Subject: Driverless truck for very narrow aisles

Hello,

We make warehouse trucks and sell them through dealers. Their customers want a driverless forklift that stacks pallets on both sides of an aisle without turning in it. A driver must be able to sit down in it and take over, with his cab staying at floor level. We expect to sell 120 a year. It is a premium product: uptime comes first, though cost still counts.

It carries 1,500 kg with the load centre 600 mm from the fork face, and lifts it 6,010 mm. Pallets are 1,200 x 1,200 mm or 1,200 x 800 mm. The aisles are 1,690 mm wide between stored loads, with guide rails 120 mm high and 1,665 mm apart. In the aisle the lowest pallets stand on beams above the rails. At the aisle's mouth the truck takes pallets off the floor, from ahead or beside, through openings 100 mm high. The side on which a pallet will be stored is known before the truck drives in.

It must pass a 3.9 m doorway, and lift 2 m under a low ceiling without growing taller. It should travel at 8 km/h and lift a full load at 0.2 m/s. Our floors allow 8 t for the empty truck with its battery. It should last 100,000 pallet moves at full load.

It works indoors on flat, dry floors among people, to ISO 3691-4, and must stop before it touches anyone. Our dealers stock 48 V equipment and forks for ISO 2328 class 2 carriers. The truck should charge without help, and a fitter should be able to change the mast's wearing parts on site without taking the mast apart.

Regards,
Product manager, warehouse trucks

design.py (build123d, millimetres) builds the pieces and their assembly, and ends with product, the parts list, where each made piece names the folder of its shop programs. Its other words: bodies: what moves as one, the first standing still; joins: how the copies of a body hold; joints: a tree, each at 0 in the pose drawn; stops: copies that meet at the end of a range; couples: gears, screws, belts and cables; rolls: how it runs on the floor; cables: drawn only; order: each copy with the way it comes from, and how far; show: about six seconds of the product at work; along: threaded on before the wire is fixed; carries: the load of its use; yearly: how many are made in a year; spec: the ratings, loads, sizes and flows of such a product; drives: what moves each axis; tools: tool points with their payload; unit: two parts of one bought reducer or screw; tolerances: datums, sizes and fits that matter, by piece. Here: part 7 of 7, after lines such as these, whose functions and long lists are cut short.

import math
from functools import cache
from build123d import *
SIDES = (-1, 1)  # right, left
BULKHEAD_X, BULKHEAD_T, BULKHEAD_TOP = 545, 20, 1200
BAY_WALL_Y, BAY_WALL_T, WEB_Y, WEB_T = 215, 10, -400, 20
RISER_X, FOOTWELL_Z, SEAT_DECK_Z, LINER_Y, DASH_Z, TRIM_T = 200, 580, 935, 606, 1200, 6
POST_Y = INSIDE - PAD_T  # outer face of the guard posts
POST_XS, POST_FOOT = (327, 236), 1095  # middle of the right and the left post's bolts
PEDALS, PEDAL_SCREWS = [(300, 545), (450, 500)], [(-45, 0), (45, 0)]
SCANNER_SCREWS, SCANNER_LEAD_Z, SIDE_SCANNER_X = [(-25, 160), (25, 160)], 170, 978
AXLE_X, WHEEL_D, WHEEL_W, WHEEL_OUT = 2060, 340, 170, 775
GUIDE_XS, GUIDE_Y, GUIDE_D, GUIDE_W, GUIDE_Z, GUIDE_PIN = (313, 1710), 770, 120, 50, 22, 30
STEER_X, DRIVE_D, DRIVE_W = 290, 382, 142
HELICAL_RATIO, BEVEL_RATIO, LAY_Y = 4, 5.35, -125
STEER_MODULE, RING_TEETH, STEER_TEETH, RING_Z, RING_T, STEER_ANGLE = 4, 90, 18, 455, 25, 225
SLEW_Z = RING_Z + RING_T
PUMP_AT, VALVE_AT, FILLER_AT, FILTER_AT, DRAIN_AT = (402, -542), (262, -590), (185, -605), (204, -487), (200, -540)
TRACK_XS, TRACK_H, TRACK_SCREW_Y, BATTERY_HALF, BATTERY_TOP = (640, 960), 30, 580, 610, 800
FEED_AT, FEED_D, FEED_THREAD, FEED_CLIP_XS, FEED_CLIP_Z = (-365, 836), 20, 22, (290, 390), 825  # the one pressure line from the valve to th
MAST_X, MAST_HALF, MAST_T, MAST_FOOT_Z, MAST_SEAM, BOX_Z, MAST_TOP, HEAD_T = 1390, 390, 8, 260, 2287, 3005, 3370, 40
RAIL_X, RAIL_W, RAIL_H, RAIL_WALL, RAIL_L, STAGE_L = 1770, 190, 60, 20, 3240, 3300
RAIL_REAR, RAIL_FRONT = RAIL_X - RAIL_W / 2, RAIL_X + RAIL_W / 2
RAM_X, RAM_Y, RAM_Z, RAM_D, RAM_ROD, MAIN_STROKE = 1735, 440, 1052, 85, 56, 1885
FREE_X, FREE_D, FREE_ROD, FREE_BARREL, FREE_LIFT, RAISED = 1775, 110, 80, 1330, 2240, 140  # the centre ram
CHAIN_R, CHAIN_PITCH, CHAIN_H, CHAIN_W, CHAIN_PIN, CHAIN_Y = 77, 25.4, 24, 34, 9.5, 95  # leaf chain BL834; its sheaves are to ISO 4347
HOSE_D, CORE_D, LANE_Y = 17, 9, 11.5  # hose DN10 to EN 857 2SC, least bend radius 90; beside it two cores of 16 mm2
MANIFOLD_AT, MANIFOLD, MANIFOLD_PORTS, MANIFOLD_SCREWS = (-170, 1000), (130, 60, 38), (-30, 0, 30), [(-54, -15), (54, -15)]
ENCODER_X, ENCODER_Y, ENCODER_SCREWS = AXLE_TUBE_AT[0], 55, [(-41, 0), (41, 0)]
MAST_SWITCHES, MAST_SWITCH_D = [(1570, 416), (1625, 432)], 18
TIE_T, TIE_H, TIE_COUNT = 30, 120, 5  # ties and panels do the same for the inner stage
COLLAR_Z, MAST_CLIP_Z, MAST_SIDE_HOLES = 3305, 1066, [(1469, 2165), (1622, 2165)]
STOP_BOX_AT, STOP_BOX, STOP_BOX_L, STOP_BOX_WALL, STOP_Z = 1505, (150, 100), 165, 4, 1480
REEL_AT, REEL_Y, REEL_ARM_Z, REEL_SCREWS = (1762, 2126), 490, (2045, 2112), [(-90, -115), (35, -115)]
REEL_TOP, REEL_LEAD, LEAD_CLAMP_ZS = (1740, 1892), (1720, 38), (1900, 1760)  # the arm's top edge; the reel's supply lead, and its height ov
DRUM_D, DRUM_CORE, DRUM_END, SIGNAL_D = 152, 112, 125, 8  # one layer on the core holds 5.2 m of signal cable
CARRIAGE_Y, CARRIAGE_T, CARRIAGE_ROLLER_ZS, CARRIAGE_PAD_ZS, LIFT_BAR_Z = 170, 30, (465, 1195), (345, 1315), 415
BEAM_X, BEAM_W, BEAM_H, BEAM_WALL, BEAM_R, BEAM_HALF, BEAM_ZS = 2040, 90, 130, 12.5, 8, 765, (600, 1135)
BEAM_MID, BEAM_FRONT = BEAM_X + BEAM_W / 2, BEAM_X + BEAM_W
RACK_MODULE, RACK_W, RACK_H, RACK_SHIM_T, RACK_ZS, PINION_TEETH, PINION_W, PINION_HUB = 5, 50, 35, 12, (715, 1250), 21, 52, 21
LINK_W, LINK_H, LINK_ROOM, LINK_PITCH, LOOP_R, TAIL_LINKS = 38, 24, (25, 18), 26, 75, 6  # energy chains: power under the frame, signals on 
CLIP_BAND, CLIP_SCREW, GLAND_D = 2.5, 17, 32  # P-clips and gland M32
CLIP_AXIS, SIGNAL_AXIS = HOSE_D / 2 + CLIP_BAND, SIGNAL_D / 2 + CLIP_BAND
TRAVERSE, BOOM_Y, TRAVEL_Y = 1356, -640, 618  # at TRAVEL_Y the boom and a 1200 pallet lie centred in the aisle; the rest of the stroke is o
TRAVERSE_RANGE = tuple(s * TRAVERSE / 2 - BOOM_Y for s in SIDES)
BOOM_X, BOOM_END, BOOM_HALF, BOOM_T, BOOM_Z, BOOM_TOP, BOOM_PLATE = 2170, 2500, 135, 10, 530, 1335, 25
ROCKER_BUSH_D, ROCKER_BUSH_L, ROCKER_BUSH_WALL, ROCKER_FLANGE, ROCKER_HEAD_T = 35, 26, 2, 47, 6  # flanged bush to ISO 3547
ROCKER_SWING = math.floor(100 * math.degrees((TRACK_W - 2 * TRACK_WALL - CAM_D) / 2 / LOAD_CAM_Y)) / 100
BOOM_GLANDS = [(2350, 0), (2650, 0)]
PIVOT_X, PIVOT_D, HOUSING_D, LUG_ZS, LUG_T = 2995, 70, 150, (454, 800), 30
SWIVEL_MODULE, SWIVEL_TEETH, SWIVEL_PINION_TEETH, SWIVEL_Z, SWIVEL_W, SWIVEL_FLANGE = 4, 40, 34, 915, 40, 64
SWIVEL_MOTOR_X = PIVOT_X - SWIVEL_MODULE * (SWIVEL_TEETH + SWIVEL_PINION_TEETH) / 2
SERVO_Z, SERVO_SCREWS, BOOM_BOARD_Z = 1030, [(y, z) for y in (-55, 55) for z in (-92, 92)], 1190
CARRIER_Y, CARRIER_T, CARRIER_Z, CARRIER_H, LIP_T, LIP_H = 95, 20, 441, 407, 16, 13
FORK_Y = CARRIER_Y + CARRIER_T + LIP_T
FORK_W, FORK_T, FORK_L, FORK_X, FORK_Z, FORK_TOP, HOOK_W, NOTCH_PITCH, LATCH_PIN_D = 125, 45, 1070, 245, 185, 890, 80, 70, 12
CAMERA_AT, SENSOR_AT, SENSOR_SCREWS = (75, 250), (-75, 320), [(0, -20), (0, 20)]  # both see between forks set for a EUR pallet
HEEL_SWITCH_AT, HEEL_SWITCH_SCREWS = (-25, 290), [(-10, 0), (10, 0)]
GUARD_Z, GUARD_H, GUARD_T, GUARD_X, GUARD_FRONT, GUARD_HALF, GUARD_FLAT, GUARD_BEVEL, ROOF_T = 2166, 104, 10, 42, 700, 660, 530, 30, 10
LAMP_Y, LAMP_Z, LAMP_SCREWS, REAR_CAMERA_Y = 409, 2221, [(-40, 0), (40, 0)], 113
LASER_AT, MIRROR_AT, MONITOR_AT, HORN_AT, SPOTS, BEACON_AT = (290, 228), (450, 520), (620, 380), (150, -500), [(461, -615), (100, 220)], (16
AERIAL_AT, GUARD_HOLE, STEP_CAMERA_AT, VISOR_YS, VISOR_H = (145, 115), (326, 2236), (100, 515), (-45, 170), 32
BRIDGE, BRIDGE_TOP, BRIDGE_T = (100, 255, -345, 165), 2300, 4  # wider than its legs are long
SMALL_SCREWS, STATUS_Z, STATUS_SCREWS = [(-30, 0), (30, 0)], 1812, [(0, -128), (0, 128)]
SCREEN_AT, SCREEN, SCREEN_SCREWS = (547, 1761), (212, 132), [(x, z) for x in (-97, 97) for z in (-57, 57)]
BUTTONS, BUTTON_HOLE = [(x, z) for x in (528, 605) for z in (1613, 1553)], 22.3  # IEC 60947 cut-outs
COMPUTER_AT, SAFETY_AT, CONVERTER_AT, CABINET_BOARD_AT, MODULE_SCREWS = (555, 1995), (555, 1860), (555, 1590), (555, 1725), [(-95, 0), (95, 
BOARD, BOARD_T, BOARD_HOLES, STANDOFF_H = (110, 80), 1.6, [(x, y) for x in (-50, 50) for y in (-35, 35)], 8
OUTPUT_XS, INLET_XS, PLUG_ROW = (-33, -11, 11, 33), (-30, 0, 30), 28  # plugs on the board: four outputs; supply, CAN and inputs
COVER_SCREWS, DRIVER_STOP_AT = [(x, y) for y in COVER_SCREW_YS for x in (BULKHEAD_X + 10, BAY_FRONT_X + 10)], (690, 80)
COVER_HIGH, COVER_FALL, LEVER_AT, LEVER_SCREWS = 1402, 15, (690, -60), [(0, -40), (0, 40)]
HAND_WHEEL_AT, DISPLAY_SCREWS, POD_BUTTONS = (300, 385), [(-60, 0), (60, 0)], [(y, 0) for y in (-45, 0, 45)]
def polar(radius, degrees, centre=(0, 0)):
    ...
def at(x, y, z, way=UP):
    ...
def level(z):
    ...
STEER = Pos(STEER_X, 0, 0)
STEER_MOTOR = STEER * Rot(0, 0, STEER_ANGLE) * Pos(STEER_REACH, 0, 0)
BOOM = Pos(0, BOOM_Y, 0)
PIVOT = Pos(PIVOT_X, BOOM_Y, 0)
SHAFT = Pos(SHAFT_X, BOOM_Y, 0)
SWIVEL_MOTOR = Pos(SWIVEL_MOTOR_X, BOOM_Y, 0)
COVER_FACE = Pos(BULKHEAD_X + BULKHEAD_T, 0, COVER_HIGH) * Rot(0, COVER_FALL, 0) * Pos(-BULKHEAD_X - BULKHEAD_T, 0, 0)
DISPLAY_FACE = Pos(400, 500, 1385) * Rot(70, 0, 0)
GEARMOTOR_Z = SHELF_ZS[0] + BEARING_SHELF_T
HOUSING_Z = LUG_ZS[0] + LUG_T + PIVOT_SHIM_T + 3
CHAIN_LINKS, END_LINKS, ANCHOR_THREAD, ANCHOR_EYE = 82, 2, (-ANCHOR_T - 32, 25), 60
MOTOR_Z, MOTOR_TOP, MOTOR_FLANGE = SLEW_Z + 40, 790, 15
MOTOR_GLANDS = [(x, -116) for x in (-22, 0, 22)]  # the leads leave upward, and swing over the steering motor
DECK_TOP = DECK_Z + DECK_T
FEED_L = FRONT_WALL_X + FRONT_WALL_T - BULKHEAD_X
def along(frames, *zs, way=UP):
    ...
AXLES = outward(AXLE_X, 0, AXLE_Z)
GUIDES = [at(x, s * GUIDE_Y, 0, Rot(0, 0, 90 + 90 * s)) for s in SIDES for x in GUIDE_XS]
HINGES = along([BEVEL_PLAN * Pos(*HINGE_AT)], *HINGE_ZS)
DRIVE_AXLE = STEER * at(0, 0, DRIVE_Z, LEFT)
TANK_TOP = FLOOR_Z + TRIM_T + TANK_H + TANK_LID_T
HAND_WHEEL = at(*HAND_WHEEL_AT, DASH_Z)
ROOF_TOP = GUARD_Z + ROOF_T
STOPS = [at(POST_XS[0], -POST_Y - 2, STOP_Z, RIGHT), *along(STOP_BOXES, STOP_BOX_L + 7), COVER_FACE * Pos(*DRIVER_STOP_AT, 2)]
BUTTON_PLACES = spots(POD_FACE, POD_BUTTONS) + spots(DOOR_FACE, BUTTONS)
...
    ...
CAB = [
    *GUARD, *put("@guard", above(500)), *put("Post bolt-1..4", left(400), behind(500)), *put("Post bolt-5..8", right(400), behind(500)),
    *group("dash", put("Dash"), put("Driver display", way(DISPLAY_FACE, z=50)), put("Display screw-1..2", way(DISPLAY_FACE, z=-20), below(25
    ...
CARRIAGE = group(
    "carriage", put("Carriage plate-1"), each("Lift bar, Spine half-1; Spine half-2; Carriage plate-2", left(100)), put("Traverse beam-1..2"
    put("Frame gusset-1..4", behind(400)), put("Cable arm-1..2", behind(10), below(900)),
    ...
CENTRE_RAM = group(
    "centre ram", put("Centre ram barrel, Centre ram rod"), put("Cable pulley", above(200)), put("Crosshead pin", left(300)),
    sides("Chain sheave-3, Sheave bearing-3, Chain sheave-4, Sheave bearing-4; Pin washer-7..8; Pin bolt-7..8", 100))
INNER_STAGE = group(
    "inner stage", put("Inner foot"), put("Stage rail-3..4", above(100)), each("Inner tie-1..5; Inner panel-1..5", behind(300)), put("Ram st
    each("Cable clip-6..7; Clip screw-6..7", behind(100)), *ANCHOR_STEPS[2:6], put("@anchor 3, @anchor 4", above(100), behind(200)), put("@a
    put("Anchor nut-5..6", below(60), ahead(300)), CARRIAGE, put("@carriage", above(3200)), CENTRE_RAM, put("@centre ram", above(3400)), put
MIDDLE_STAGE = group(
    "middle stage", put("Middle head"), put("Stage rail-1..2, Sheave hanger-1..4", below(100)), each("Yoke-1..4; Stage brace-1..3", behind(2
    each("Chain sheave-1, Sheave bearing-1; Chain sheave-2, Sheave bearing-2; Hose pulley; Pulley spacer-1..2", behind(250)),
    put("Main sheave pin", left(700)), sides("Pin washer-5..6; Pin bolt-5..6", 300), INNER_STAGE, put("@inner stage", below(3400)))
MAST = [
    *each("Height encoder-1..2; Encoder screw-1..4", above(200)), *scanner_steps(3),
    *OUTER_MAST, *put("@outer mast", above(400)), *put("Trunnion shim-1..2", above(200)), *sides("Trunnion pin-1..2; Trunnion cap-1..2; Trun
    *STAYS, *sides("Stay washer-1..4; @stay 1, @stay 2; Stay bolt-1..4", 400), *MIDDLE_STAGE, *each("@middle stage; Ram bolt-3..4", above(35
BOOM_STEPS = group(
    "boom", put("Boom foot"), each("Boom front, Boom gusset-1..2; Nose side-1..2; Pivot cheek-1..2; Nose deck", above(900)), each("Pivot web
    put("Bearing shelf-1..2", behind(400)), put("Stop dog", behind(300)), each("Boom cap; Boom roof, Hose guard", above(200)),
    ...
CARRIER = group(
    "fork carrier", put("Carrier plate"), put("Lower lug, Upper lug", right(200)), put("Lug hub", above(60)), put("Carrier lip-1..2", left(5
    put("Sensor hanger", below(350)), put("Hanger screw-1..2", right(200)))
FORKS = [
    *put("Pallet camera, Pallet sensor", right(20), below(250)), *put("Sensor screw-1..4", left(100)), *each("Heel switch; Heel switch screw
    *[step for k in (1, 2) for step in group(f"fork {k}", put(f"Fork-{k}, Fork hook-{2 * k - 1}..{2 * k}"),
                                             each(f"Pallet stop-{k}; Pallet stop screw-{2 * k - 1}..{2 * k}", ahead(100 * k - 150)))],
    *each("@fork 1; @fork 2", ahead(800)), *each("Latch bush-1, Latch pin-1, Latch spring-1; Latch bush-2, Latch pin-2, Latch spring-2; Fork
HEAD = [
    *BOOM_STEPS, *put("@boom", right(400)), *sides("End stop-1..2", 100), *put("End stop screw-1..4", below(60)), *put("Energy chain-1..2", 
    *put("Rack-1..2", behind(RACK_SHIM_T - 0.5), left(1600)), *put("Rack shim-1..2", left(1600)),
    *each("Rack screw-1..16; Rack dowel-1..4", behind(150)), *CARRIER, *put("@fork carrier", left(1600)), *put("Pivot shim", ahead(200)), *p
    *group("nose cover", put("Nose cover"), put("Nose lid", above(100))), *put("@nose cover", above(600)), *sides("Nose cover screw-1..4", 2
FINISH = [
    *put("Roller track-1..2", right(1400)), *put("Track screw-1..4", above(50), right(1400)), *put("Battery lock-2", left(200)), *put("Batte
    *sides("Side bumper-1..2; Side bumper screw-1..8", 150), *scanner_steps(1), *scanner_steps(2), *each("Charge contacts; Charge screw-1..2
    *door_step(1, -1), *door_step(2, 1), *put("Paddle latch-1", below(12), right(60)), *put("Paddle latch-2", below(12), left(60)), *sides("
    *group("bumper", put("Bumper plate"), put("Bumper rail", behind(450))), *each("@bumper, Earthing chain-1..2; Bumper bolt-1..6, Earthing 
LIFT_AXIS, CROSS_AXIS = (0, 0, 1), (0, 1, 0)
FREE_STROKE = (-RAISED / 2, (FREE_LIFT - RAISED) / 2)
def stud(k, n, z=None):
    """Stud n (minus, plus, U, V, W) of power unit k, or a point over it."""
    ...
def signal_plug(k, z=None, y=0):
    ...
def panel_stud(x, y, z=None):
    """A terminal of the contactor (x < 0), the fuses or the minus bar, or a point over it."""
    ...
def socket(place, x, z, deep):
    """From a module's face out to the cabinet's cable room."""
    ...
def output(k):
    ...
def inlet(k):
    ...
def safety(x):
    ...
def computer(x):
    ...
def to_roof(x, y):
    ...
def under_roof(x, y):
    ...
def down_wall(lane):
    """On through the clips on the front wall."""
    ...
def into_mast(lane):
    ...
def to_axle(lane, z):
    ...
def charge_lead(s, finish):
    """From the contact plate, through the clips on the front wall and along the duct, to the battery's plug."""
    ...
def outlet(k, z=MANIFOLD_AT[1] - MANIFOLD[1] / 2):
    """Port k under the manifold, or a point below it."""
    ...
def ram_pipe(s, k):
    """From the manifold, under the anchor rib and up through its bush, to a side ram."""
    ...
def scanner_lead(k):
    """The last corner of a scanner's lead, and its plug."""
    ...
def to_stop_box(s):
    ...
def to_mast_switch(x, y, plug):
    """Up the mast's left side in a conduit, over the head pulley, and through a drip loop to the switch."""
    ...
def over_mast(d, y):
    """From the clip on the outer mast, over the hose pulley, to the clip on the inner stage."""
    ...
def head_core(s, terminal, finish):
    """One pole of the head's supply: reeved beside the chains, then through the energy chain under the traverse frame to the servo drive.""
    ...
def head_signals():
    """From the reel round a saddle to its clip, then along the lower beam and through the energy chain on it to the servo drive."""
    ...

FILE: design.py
def chain_tip(k):
    return (ANCHORS[k] * level(ANCHOR_EYE + CHAIN_H / 2 + CHAIN_PITCH * (CHAIN_LINKS if k < 2 else END_LINKS))).position


def boom_way(*corners):
    return [(x, BOOM_Y + y, z) for x, y, z in corners]


def to_carrier(y, z, lane, sensor_at, deep):
    """From a plug of the boom's board, through the gland and under the pivot, to a sensor."""
    x, (ahead_of_pivot, height) = BOOM_GLANDS[1][0], sensor_at
    return ["boom", *boom_way((BOOM_END + STANDOFF_H + BOARD_T, y, BOOM_BOARD_Z + z), (x, y, BOOM_BOARD_Z + z), (x, lane, 950), (x, lane, 400), (PIVOT_X - 40, lane, 380)),
            "forks", *boom_way((PIVOT_X + 20, -30, 330), (PIVOT_X + ahead_of_pivot, -30, height), (PIVOT_X + ahead_of_pivot, CARRIER_Y - 6 - deep, height))]


CABLE_ROOM = -590
FROM_CABINET = [(490, -555, 1460), (490, -555, 1330)]
TO_POWER_BAY = [*FROM_CABINET, (490, -520, 1130), (600, -520, 1130)]
TO_MOTOR_BAY = [*FROM_CABINET, (480, -555, 1000), (480, -555, 912), (470, -450, 912)]
TO_BATTERY_ROOM = [*TO_POWER_BAY[:3], (660, -520, 1130), (660, -440, 1000), (660, -400, 875)]
TO_CONSOLE = [*TO_POWER_BAY, (600, -440, 1230), (600, 450, 1230), (600, 450, 1130), (500, 450, 1130)]
TO_ROOF = [(490, -545, 2070), (490, -545, GUARD_Z - 25), (540, -540, GUARD_Z - 25), (540, -540, ROOF_TOP + 22)]
FROM_VALVE = [(VALVE_AT[0] - 30, -568, TANK_TOP + 85), (140, -568, TANK_TOP + 85), (140, -568, 740), *[(x, WEB_Y + FEED_D / 2 + CLIP_BAND, FEED_CLIP_Z) for x in (140, 425)]]
TO_REEL = [(1480, -340, 600), (1600, -340, 520), (1600, -538, 470)]
RISER_XS = (MAST_X + MAST_T + CLIP_AXIS, RAIL_REAR - TIE_T - CLIP_AXIS)
HOSE, RED, CHAIN = "black rubber", "#c0281e rubber", "steel"

# Rails: 48 V, 600 A lasting and 900 A for 10 s, from the battery's 640 A plug (150 mm2) to the contactor panel's 630 A fuse and minus bar; all drives together take 575 A rated and 810 A at their peaks.
# 24 V, 25 A from the converter, fused 20 A ahead of the contactor; 5 V on each IO board. The key switch turns the battery itself off; the charging plate feeds the battery's own plug and relay (150 A, 35 mm2).
# Behind the contactor, each on its own pair: the pump inverter (330 A, fused 355 A, 70 mm2), the traction inverter (160 A, 300 A peak, fused 250 A, 50 mm2), the steering drive (fused 50 A, 10 mm2)
# and, over the mast's pulleys, the servo drive (55 A, 110 A peak, fused 100 A, 16 mm2).
# Each inverter and drive feeds its motor and reads its encoder: traction and pump by three cores and an encoder cable, the gear motors and their brakes by one hybrid cable each.
# The traction inverter lifts the traction brake, and the pump inverter opens the lowering valve.
# 24 V and CAN reach the computer, safety controller, screen, sensors, controls and, with the stop channels through the reel, the head. Orders come to the computer by the aerial.
# IO board 1 switches the lamps and the sounder; IO board 2 feeds and reads the pallet sensors and the heel switch.
# Four stop buttons, the seat switch and four scanners (rear, sides, front) go to the safety controller, which drops the contactor's coil and the drives' torque; the brakes close and the valve holds the load.
# It also compares both height encoders and both mast switches, limits speed and lift by them, and stops lowering when the load pressure shows slack chains.
CABLES = [
    cable(22, (736, -515, BATTERY_TOP + 45), (736, -515, 1190), panel_stud(38, -56, 1190), panel_stud(38, -56), finish=RED),
    cable(22, (696, -515, BATTERY_TOP + 45), (696, -515, 1255), panel_stud(75, -50, 1255), panel_stud(75, -50)),
    *[cable(d, panel_stud(x, y), panel_stud(x, y, z - 20 * n), stud(k, n, z - 20 * n), stud(k, n), finish=colour)
      for k, d, y, z in ((1, 16, 38, 1240), (2, 14, 16, 1250), (3, 8, -4, 1270)) for n, (x, colour) in enumerate(((75, HOSE), (38, RED)))],
    charge_lead(-1, HOSE), charge_lead(1, RED),
    cable(4, (BUTTONS[3][0], 30 - POST_Y, BUTTONS[3][1]), (BUTTONS[3][0], CABLE_ROOM, BUTTONS[3][1]), *TO_BATTERY_ROOM[:4], (668, -490, 1000), (668, -490, BATTERY_TOP + 45)),
    *[cable(14, stud(1, 2 + n), stud(1, 2 + n, 1275 + 15 * n), (625, PUMP_AT[1] + y, 1275 + 15 * n), (625, PUMP_AT[1] + y, 860), (PUMP_AT[0] + 104.5, PUMP_AT[1] + y, 860)) for n, y in enumerate((-24, 0, 24))],
    *[cable(12, stud(2, 2 + n), stud(2, 2 + n, 1270), (690 + 14 * n, -430, 1270), (690 + 14 * n, -430, 880), (640, -260 + 14 * n, 880), (480, -260 + 14 * n, 880), (400, -375 + 14 * n, 870), (STEER_X + x, -375 + 14 * n, 870),
            "drive unit", (STEER_X + x, y, 870), (STEER_X + x, y, MOTOR_TOP)) for n, (x, y) in enumerate(MOTOR_GLANDS)],
    *[cable(6, signal_plug(2, y=y), signal_plug(2, 1200, y), (760, -420 - y, 1200), (760, -420 - y, 900), (640, -170, 900), (480, -170, 900), (300, -280, 900), "drive unit", (STEER_X, -150, z), (STEER_X, -reach, z))
      for y, z, reach in ((0, MOTOR_TOP + 40, 82.5), (12, MOTOR_TOP + 84, 29))],
    cable(6, signal_plug(1), signal_plug(1, 1190), (790, -505, 1190), (790, -505, 907), (PUMP_AT[0] + 47, -505, 907)),
    cable(5, signal_plug(1, y=10), signal_plug(1, 1190, 10), (810, -607, 1190), (810, -607, 900), (540, -607, 903), (VALVE_AT[0], VALVE_AT[1] - 17, 912), (VALVE_AT[0], VALVE_AT[1] - 17, TANK_TOP + 165)),
    cable(10, stud(3, 3), stud(3, 3, 1250), (800, -425, 1250), (800, -425, 862), (640, -285, 862), (510, -285, 856), (480, -330, 760), (137, -330, 760), (137, -197, 760)),
    cable(5, *safety(-38), *TO_MOTOR_BAY, (VALVE_AT[0], -450, 912), (VALVE_AT[0], VALVE_AT[1] + 17, 800), (VALVE_AT[0], VALVE_AT[1] + 17, TANK_TOP + 165)),
    cable(8, *socket(CONVERTER_AT, -60, -20, 55), *TO_POWER_BAY[:3], (668, -520, 1130), (746, -400, 1150), panel_stud(38, -25, 1150), panel_stud(38, -25)),
    *[cable(6, *socket(CONVERTER_AT, x, 20, 55), *reversed(end)) for x, end in ((60, computer(60)), (40, safety(40)), (20, inlet(0)))],
    cable(6, *computer(20), *reversed(safety(20))), cable(6, *computer(0), *reversed(inlet(1))),
    cable(6, *safety(-60), *TO_POWER_BAY, (600, -440, 1205), signal_plug(1, 1205, -15), signal_plug(1, y=-15)),
    *[cable(6, signal_plug(k, y=20), signal_plug(k, 1180, 20), signal_plug(k + 1, 1180, -15), signal_plug(k + 1, y=-15)) for k in (1, 2)],
    cable(5, *safety(-52), *TO_POWER_BAY, (600, -440, 1180), panel_stud(-58, -20, 1180), panel_stud(-58, -20)),
    cable(6, *safety(-45), *TO_MOTOR_BAY, (200, -450, 912), (120, -450, 560), (100, -450, 170), (36, -250, 170), (36, 0, SCANNER_LEAD_Z), (0, 0, SCANNER_LEAD_Z)),
    *[cable(5, *safety(-68), *down_wall(5 * s), (1130, s * 640, 280), (1200, s * 640, 280), (1200, s * 699, 280), (1200, s * 699, SCANNER_LEAD_Z), *scanner_lead(k)) for k, s in enumerate(SIDES, 1)],
    cable(5, *safety(-68), *to_axle(0, 200), (1900, -500, 200), (2014, -400, 200), *scanner_lead(3)),
    cable(5, *safety(-30), (440, CABLE_ROOM, 1600), (POST_XS[0], -560, STOP_Z), (POST_XS[0], -POST_Y + 45, STOP_Z)),
    *[cable(5, *safety(-15), *to_stop_box(s)) for s in SIDES],
    cable(5, *safety(-8), *TO_POWER_BAY, (600, -440, 1290), (600, DRIVER_STOP_AT[1], 1290), *[tuple((STOPS[3] * level(z)).position) for z in (-80, -47)]),
    cable(5, *safety(0), *FROM_CABINET, (490, -520, 975), (400, -400, 975), (400, -330, 975)),
    cable(5, *safety(68), *to_axle(-2, 190), (ENCODER_X, -500, 190), (ENCODER_X, -ENCODER_Y - 32, 190)),
    cable(5, *safety(68), *to_axle(2, 180), (1890, -500, 180), (1890, 140, 180), (ENCODER_X, 140, 190), (ENCODER_X, ENCODER_Y + 32, 190)),
    *[to_mast_switch(x, y, plug) for (x, y), plug in zip(MAST_SWITCHES, (25, 45))],
    cable(5, *computer(-60), *to_roof(AERIAL_AT[0], -420), (*AERIAL_AT, ROOF_TOP + 22), (*AERIAL_AT, BRIDGE_TOP)),
    cable(6, *computer(40), (SCREEN_AT[0], CABLE_ROOM, SCREEN_AT[1]), (SCREEN_AT[0], 35 - POST_Y, SCREEN_AT[1])),
    *[cable(4, *safety(60), (x, CABLE_ROOM, z), (x, 30 - POST_Y, z)) for x, z in BUTTONS],
    cable(4, *output(3), (POST_XS[0], CABLE_ROOM, STATUS_Z), (POST_XS[0], -POST_Y, STATUS_Z)),
    *[cable(5, *start, *to_roof(x, y), (x, y, GUARD_Z)) for start, (x, y) in ((computer(-40), LASER_AT), (computer(-20), MONITOR_AT), (output(2), HORN_AT))],
    cable(5, *computer(-30), *to_roof(320, STEP_CAMERA_AT[1]), (*STEP_CAMERA_AT, ROOF_TOP + 22), (*STEP_CAMERA_AT, GUARD_Z)),
    *[cable(5, *output(0), *under_roof(x, y), (x, y, ROOF_TOP)) for x, y in SPOTS],
    *[cable(5, *start, *TO_ROOF, (85, -450, LAMP_Z), (85, y, LAMP_Z), (GUARD_X, y, LAMP_Z)) for start, y in ((output(1), -LAMP_Y), (output(1), LAMP_Y), (computer(-50), REAR_CAMERA_Y))],
    cable(5, *output(3), *to_roof(BEACON_AT[0], -420), (*BEACON_AT, ROOF_TOP + 22), (*BEACON_AT, BRIDGE_TOP)),
    cable(6, *computer(-10), *TO_CONSOLE, (400, 545, 1130), (400, 545, 1370), tuple(DISPLAY_FACE.position)),
    cable(6, *safety(10), *TO_CONSOLE, (*HAND_WHEEL_AT, 1130), (*HAND_WHEEL_AT, DASH_Z)),
    *[cable(4, *safety(30), *TO_CONSOLE, (155, 480, 1130), (155, 480, 1260), tuple((place * level(-55)).position), tuple((place * level(-30)).position)) for place in BUTTON_PLACES[:3]],
    *[cable(5, *safety(50), *TO_CONSOLE, (525, 580, 1050), (525, 580, 680), (x, y + 40, 680), (x, y + 40, FOOTWELL_Z + 44)) for x, y in PEDALS],
    cable(6, *computer(10), *TO_POWER_BAY, (600, -440, 1300), tuple((COVER_FACE * Pos(*LEVER_AT, -60)).position), tuple((COVER_FACE * Pos(*LEVER_AT)).position)),
    cable(SIGNAL_D, *safety(-22), *into_mast(-8), *TO_REEL, *[(REEL_LEAD[0], -REEL_Y - 10 - REEL_LEAD[1], z) for z in (470, REEL_AT[1] - 146)]),
    head_signals(), head_core(-1, 38, RED), head_core(1, 75, HOSE),
    cable(10, "boom", *boom_way((BOOM_END + 70, 14, 980), (2640, 14, 980), (2640, 14, 735), (2410, 14, 735), (2410, 0, GEARMOTOR_Z + 14))),
    cable(10, "boom", *boom_way((BOOM_END + 70, -14, 980), (2660, -14, 980), (2660, -14, 700), (SWIVEL_MOTOR_X - 55, -14, 700))),
    *[cable(6, "boom", *boom_way((BOOM_END + 70, y - 12, 1090), (2610, y - 12, 1090), (2610, y, BOOM_BOARD_Z + PLUG_ROW), (BOOM_END + STANDOFF_H + BOARD_T, y, BOOM_BOARD_Z + PLUG_ROW))) for y in (INLET_XS[0], INLET_XS[1] + 2.5)],
    *[cable(5, *to_carrier(y, z, -3, CAMERA_AT, 70)) for y, z in ((OUTPUT_XS[1], -PLUG_ROW), (INLET_XS[1] + 2.5, PLUG_ROW))],
    *[cable(5, *to_carrier(y, z, 3, SENSOR_AT, 45)) for y, z in ((OUTPUT_XS[2], -PLUG_ROW), (INLET_XS[2] + 2.5, PLUG_ROW))],
    *[cable(4, *to_carrier(y, z, 0, (HEEL_SWITCH_AT[0], HEEL_SWITCH_AT[1] + 72), 20)) for y, z in ((OUTPUT_XS[3], -PLUG_ROW), (INLET_XS[2] + 2.5, PLUG_ROW))],
    *[cable(1.5, tuple((place * level(90)).position), "carriage", (ENCODER_X, s * ENCODER_Y, LIFT_BAR_Z - 2.2), finish=CHAIN) for place, s in zip(ENCODERS, SIDES)],
    cable(20, (PUMP_AT[0] - 56, -575, TANK_TOP + 55), (VALVE_AT[0] + 30, -575, TANK_TOP + 55)),
    cable(15, (VALVE_AT[0] + 20, VALVE_AT[1] + 34, TANK_TOP + 42), (VALVE_AT[0] + 20, -515, TANK_TOP + 42), (*polar(40, -20, FILTER_AT), TANK_TOP + 42), finish=CHAIN),
    cable(FEED_D, *FROM_VALVE, (BULKHEAD_X - 62, *FEED_AT), (BULKHEAD_X - 32, *FEED_AT), bend=6),
    cable(FEED_D, (BULKHEAD_X + FEED_L + 30, *FEED_AT), (1224, *FEED_AT), (1224, *MANIFOLD_AT), (MAST_X - MANIFOLD[2], *MANIFOLD_AT), bend=6),
    ram_pipe(-1, 1), ram_pipe(1, 2),
    spliced(cable(HOSE_D, outlet(0), outlet(0, 800), (RISER_XS[0], -LANE_Y, 800), (RISER_XS[0], -LANE_Y, MAST_CLIP_Z), bend=6), over_mast(HOSE_D, -LANE_Y),
            cable(HOSE_D, "inner stage", (RISER_XS[1], -LANE_Y, TIE_CLIP_Z), (RISER_XS[1], -LANE_Y, 430), (FREE_X - FREE_D / 2 + 1, -LANE_Y, 380), bend=6)),
    *[slung(20, CHAIN_R, ("chassis", chain_tip(k)), ("middle stage", SHEAVES[k].position), ("inner stage", chain_tip(k + 2)), CHAIN) for k in (0, 1)],
    *[slung(20, CHAIN_R, ("inner stage", chain_tip(k + 2)), ("crosshead", SHEAVES[k].position), ("carriage", chain_tip(k + 4)), CHAIN) for k in (2, 3)]]

product = {
    "name": "Autonomous very narrow aisle turret truck",
    "yearly": 120,
    "pieces": PIECES,
    "bodies": bodies({
        "chassis": [],
        "rear door": copies("Rear door, Hinge arm-1..2"),
        "hand wheel": copies("Hand wheel"),
        "drive unit": [name for name in members(DRIVE_UNIT) if name != "Slewing ring outer-1"],
        "drive wheel": copies("Gearbox output, Drive wheel, Drive tyre, Wheel bolt-1..7"),
        "layshaft": copies("Gearbox layshaft"),
        "traction rotor": copies("Gearbox input, Traction rotor"),
        "steering pinion": copies("Steering output, Steering key, Steering pinion, Pinion washer, Pinion bolt"),
        **{f"load wheel {k}": copies(f"Load wheel hub-{k}, Load wheel tyre-{k}, Wheel bearing outer-{2 * k - 1}..{2 * k}, Wheel cap-{k}, Wheel cap screw-{5 * k - 4}..{5 * k}") for k in (1, 2)},
        **{f"guide roller {k}": [f"Guide roller-{k}"] for k in (1, 2, 3, 4)},
        "reel drum": copies("Reel drum"),
        "middle stage": members(MIDDLE_STAGE) + copies("Side ram rod-1..2, Ram bolt-3..4"),
        "inner stage": members(INNER_STAGE),
        "crosshead": [name for name in members(CENTRE_RAM) if name != "Centre ram barrel-1"],
        **{f"sheave {k}": [f"Chain sheave-{k}"] for k in (1, 2, 3, 4)},
        **{name.lower(): copies(name) for name in ("Hose pulley", "Cable pulley", "Head pulley")},
        "carriage": members(CARRIAGE) + copies("Rack-1..2, Rack shim-1..2, Rack screw-1..16, Rack dowel-1..4, End stop-1..2, End stop screw-1..4"),
        **{f"energy chain {k}": [f"Energy chain-{k}"] for k in (1, 2)},
        "boom": members(BOOM_STEPS) + copies("Nose cover, Nose lid, Nose cover screw-1..4"),
        "rocker": copies("Rocker, Rocker pin, Cam stud-7..8, Cam nut-7..9"),
        "traverse shaft": copies("Traverse shaft, Traverse key-1..4, Traverse pinion-1..2, Traverse output, Clamping screw, Pinion ring-1..2, Shaft bearing inner-1..2, Axle washer-1..2, Axle bolt-1..2"),
        **{f"mast roller {k}": [f"Mast roller-{k}"] for k, _ in enumerate(MAST_ROLLERS, 1)},
        **{f"cam roller {k}": [f"Cam roller-{k}"] for k, _ in enumerate(CAM_ROLLERS, 1)},
        "swivel pinion": copies("Swivel output, Swivel key, Swivel pinion, Axle washer-5, Axle bolt-5"),
        "forks": members(CARRIER + FORKS) + copies("Pivot shaft, Pivot shim, Pivot spacer, Swivel gear, Pivot key, Pivot washer, Pivot bolt, Pivot bearing cone-1..2")}),

    "joins": JOINS,
    "joints": [
        joint("steer", "hinge", "chassis", "drive unit", STEER * level(SLEW_Z), LIFT_AXIS, (-90, 90)),
        joint("steering pinion", "hinge", "chassis", "steering pinion", STEER_MOTOR * level(DECK_TOP), LIFT_AXIS),
        joint("drive", "hinge", "drive unit", "drive wheel", DRIVE_AXLE, CROSS_AXIS),
        joint("layshaft", "hinge", "drive unit", "layshaft", STEER * at(0, LAY_Y, 400), LIFT_AXIS),
        joint("traction rotor", "hinge", "drive unit", "traction rotor", STEER * level(MOTOR_Z), LIFT_AXIS),
        *[joint(f"load wheel {k}", "hinge", "chassis", f"load wheel {k}", place, CROSS_AXIS) for k, place in enumerate(along(AXLES, WHEEL_OUT - WHEEL_W / 2), 1)],
        *[joint(f"guide roller {k}", "hinge", "chassis", f"guide roller {k}", place, LIFT_AXIS) for k, place in enumerate(along(GUIDES, GUIDE_Z + GUIDE_W / 2), 1)],
        joint("main lift", "slide", "chassis", "middle stage", at(RAIL_X, 0, RAM_Z), LIFT_AXIS, (0, MAIN_STROKE)),
        joint("inner lift", "slide", "middle stage", "inner stage", at(RAIL_X, 0, RAM_Z), LIFT_AXIS, (0, MAIN_STROKE)),
        joint("free lift", "slide", "inner stage", "crosshead", CROSSHEAD, LIFT_AXIS, FREE_STROKE),
        joint("carriage", "slide", "inner stage", "carriage", at(RAIL_X, 0, BEAM_ZS[0]), LIFT_AXIS, (-RAISED, FREE_LIFT - RAISED)),
        *[joint(f"sheave {k}", "hinge", "middle stage" if k < 3 else "crosshead", f"sheave {k}", place, CROSS_AXIS) for k, place in enumerate(SHEAVES, 1)],
        joint("head pulley", "hinge", "chassis", "head pulley", HEAD_PULLEY_PLACE, CROSS_AXIS),
        joint("hose pulley", "hinge", "middle stage", "hose pulley", MAIN_PIN, CROSS_AXIS),
        joint("cable pulley", "hinge", "crosshead", "cable pulley", CROSSHEAD, CROSS_AXIS),
        *[joint(f"mast roller {k + 1}", "hinge", ("middle stage", "inner stage", "carriage")[k // 4], f"mast roller {k + 1}", place, CROSS_AXIS) for k, place in enumerate(MAST_ROLLERS)],
        joint("reel", "hinge", "chassis", "reel drum", REEL, CROSS_AXIS),
        joint("traverse", "slide", "carriage", "boom", BOOM * at(BEAM_MID, 0, FRAME_TOP), CROSS_AXIS, TRAVERSE_RANGE),
        *[joint(f"energy chain {k}", "slide", "carriage", f"energy chain {k}", loop * level(-LOOP_R), CROSS_AXIS, [end / 2 for end in TRAVERSE_RANGE], lifts_off=True) for k, loop in enumerate(LOOPS, 1)],  # each lies in its open trough
        joint("traverse shaft", "hinge", "boom", "traverse shaft", SHAFT * level(GEARMOTOR_Z), LIFT_AXIS),
        joint("rocker", "hinge", "boom", "rocker", ROCKER_PIVOT * level(-ROCKER_BUSH_L / 2), (1, 0, 0), (-ROCKER_SWING, ROCKER_SWING)),  # the boom's weight keeps both its rollers on the track
        *[joint(f"cam roller {k}", "hinge", "boom" if k < 7 else "rocker", f"cam roller {k}", place, [round(v) for v in way(place, z=1)]) for k, place in enumerate(CAM_ROLLERS, 1)],
        joint("swivel", "hinge", "boom", "forks", PIVOT * level(HOUSING_Z), (0, 0, -1), (0, 180)),
        joint("swivel pinion", "hinge", "boom", "swivel pinion", SWIVEL_MOTOR * level(SWIVEL_Z), LIFT_AXIS),
        joint("rear door", "hinge", "chassis", "rear door", HINGES[0], LIFT_AXIS, (0, 80), holds_by=["Door catch-1", "Rear door-1"]),
        joint("hand wheel", "hinge", "chassis", "hand wheel", HAND_WHEEL * level(65), LIFT_AXIS, holds_by=["Steering sensor-1", "Hand wheel-1"])],
    "stops": [
        *[{"joint": "main lift", "at": end, "between": ["Side ram rod-1", "Side ram barrel-1"]} for end in (0, MAIN_STROKE)],
        *[{"joint": "free lift", "at": end, "between": ["Centre ram rod-1", "Centre ram barrel-1"]} for end in FREE_STROKE],
        *[{"joint": "rocker", "at": s * ROCKER_SWING, "between": ["Cam roller-7", "Track-3"]} for s in SIDES],
        *[{"joint": "traverse", "at": end, "between": ["Stop dog-1", f"End stop-{k}"]} for k, end in enumerate(TRAVERSE_RANGE, 1)]],
    "couples": [
        {"follows": "steering pinion", "drive": "steer", "ratio": -RING_TEETH / STEER_TEETH, "between": ["Steering pinion-1", "Ring gear-1"]},
        {"follows": "layshaft", "drive": "drive", "ratio": BEVEL_RATIO, "between": ["Gearbox layshaft-1", "Gearbox output-1"], "unit": True},
        {"follows": "traction rotor", "drive": "layshaft", "ratio": -HELICAL_RATIO, "between": ["Gearbox input-1", "Gearbox layshaft-1"], "unit": True},
        {"follows": "inner lift", "drive": "main lift", "ratio": 1, "cable": True},
        {"follows": "carriage", "drive": "free lift", "ratio": 2, "cable": True},
        *[{"follows": f"energy chain {k}", "drive": "traverse", "ratio": 0.5, "cable": True} for k in (1, 2)],
        {"follows": "traverse shaft", "drive": "traverse", "ratio": math.degrees(2 / RACK_MODULE / PINION_TEETH), "between": ["Traverse pinion-1", "Rack-1"]},
        {"follows": "swivel pinion", "drive": "swivel", "ratio": SWIVEL_TEETH / SWIVEL_PINION_TEETH, "between": ["Swivel pinion-1", "Swivel gear-1"]}],
    "drives": [
        {"joint": "drive", "by": ["Traction stator-1", "Traction rotor-1"], "rated": 530, "peak": 1700, "speed": 666, "brake": True},
        {"joint": "steer", "by": ["Steering motor-1", "Steering output-1"], "rated": 600, "peak": 1200, "speed": 45, "brake": True},
        {"joint": "main lift", "by": ["Side ram barrel-1", "Side ram rod-1"], "rated": 78000, "peak": 93000, "speed": 108, "brake": True},  # both side rams together; the brake is the shut lift valve
        {"joint": "free lift", "by": ["Centre ram barrel-1", "Centre ram rod-1"], "rated": 80000, "peak": 95000, "speed": 108, "brake": True},  # on the same valve; its lower pressure makes it rise first
        {"joint": "traverse", "by": ["Traverse motor-1", "Traverse output-1"], "rated": 5000, "peak": 10000, "speed": 290, "brake": True},
        {"joint": "swivel", "by": ["Swivel motor-1", "Swivel output-1"], "rated": 1100, "peak": 2200, "speed": 18, "brake": True}],
    "tools": [{"on": "Fork-1", "at": [PIVOT_X, BOOM_Y + FORK_Y + FORK_T + 600, FORK_Z + FORK_T], "payload_kg": 1500}],
    "carries": [{"on": ["Fork-1", "Fork-2"], "newtons": 14700}, {"on": ["Seat cushion-1"], "newtons": 1200}],
    "rolls": {"along": [1, 0, 0], "wheels": [["drive", "Drive tyre-1"], ["load wheel 1", "Load wheel tyre-1"], ["load wheel 2", "Load wheel tyre-2"]], "driven_by": "drive"},
    "tolerances": {"together": [["Traverse beam", "Track"], ["Traverse beam", "Rack shim"], ["Rack shim", "Rack"]]},  # tracks and racks are screwed on first; then their dowel holes are reamed with the beam's
    "cables": CABLES,
    "order": [*CHASSIS, *WHEELS, *MOTOR_BAY, *CAB, *MAST, *HEAD, *FINISH],
    "show": [
        {"move": {"steer": 25, "traverse": -TRAVEL_Y - BOOM_Y}, "seconds": 0.4}, {"move": {"steer": 0, "drive": 180}, "seconds": 1},
        {"move": {"free lift": FREE_STROKE[1]}, "seconds": 1.2}, {"move": {"main lift": 950}, "seconds": 0.8},
        {"move": {"traverse": TRAVERSE_RANGE[1]}, "seconds": 0.9}, {"move": {"main lift": 1000}, "seconds": 0.3}, {"move": {"traverse": -TRAVEL_Y - BOOM_Y}, "seconds": 0.8},
        {"move": {"main lift": 0}, "seconds": 0.8}, {"move": {"free lift": 0, "traverse": TRAVEL_Y - BOOM_Y, "swivel": 180}, "seconds": 1.6}],
    "spec": {"grams": 6300000, "volts": 48, "watts": 24000},
}
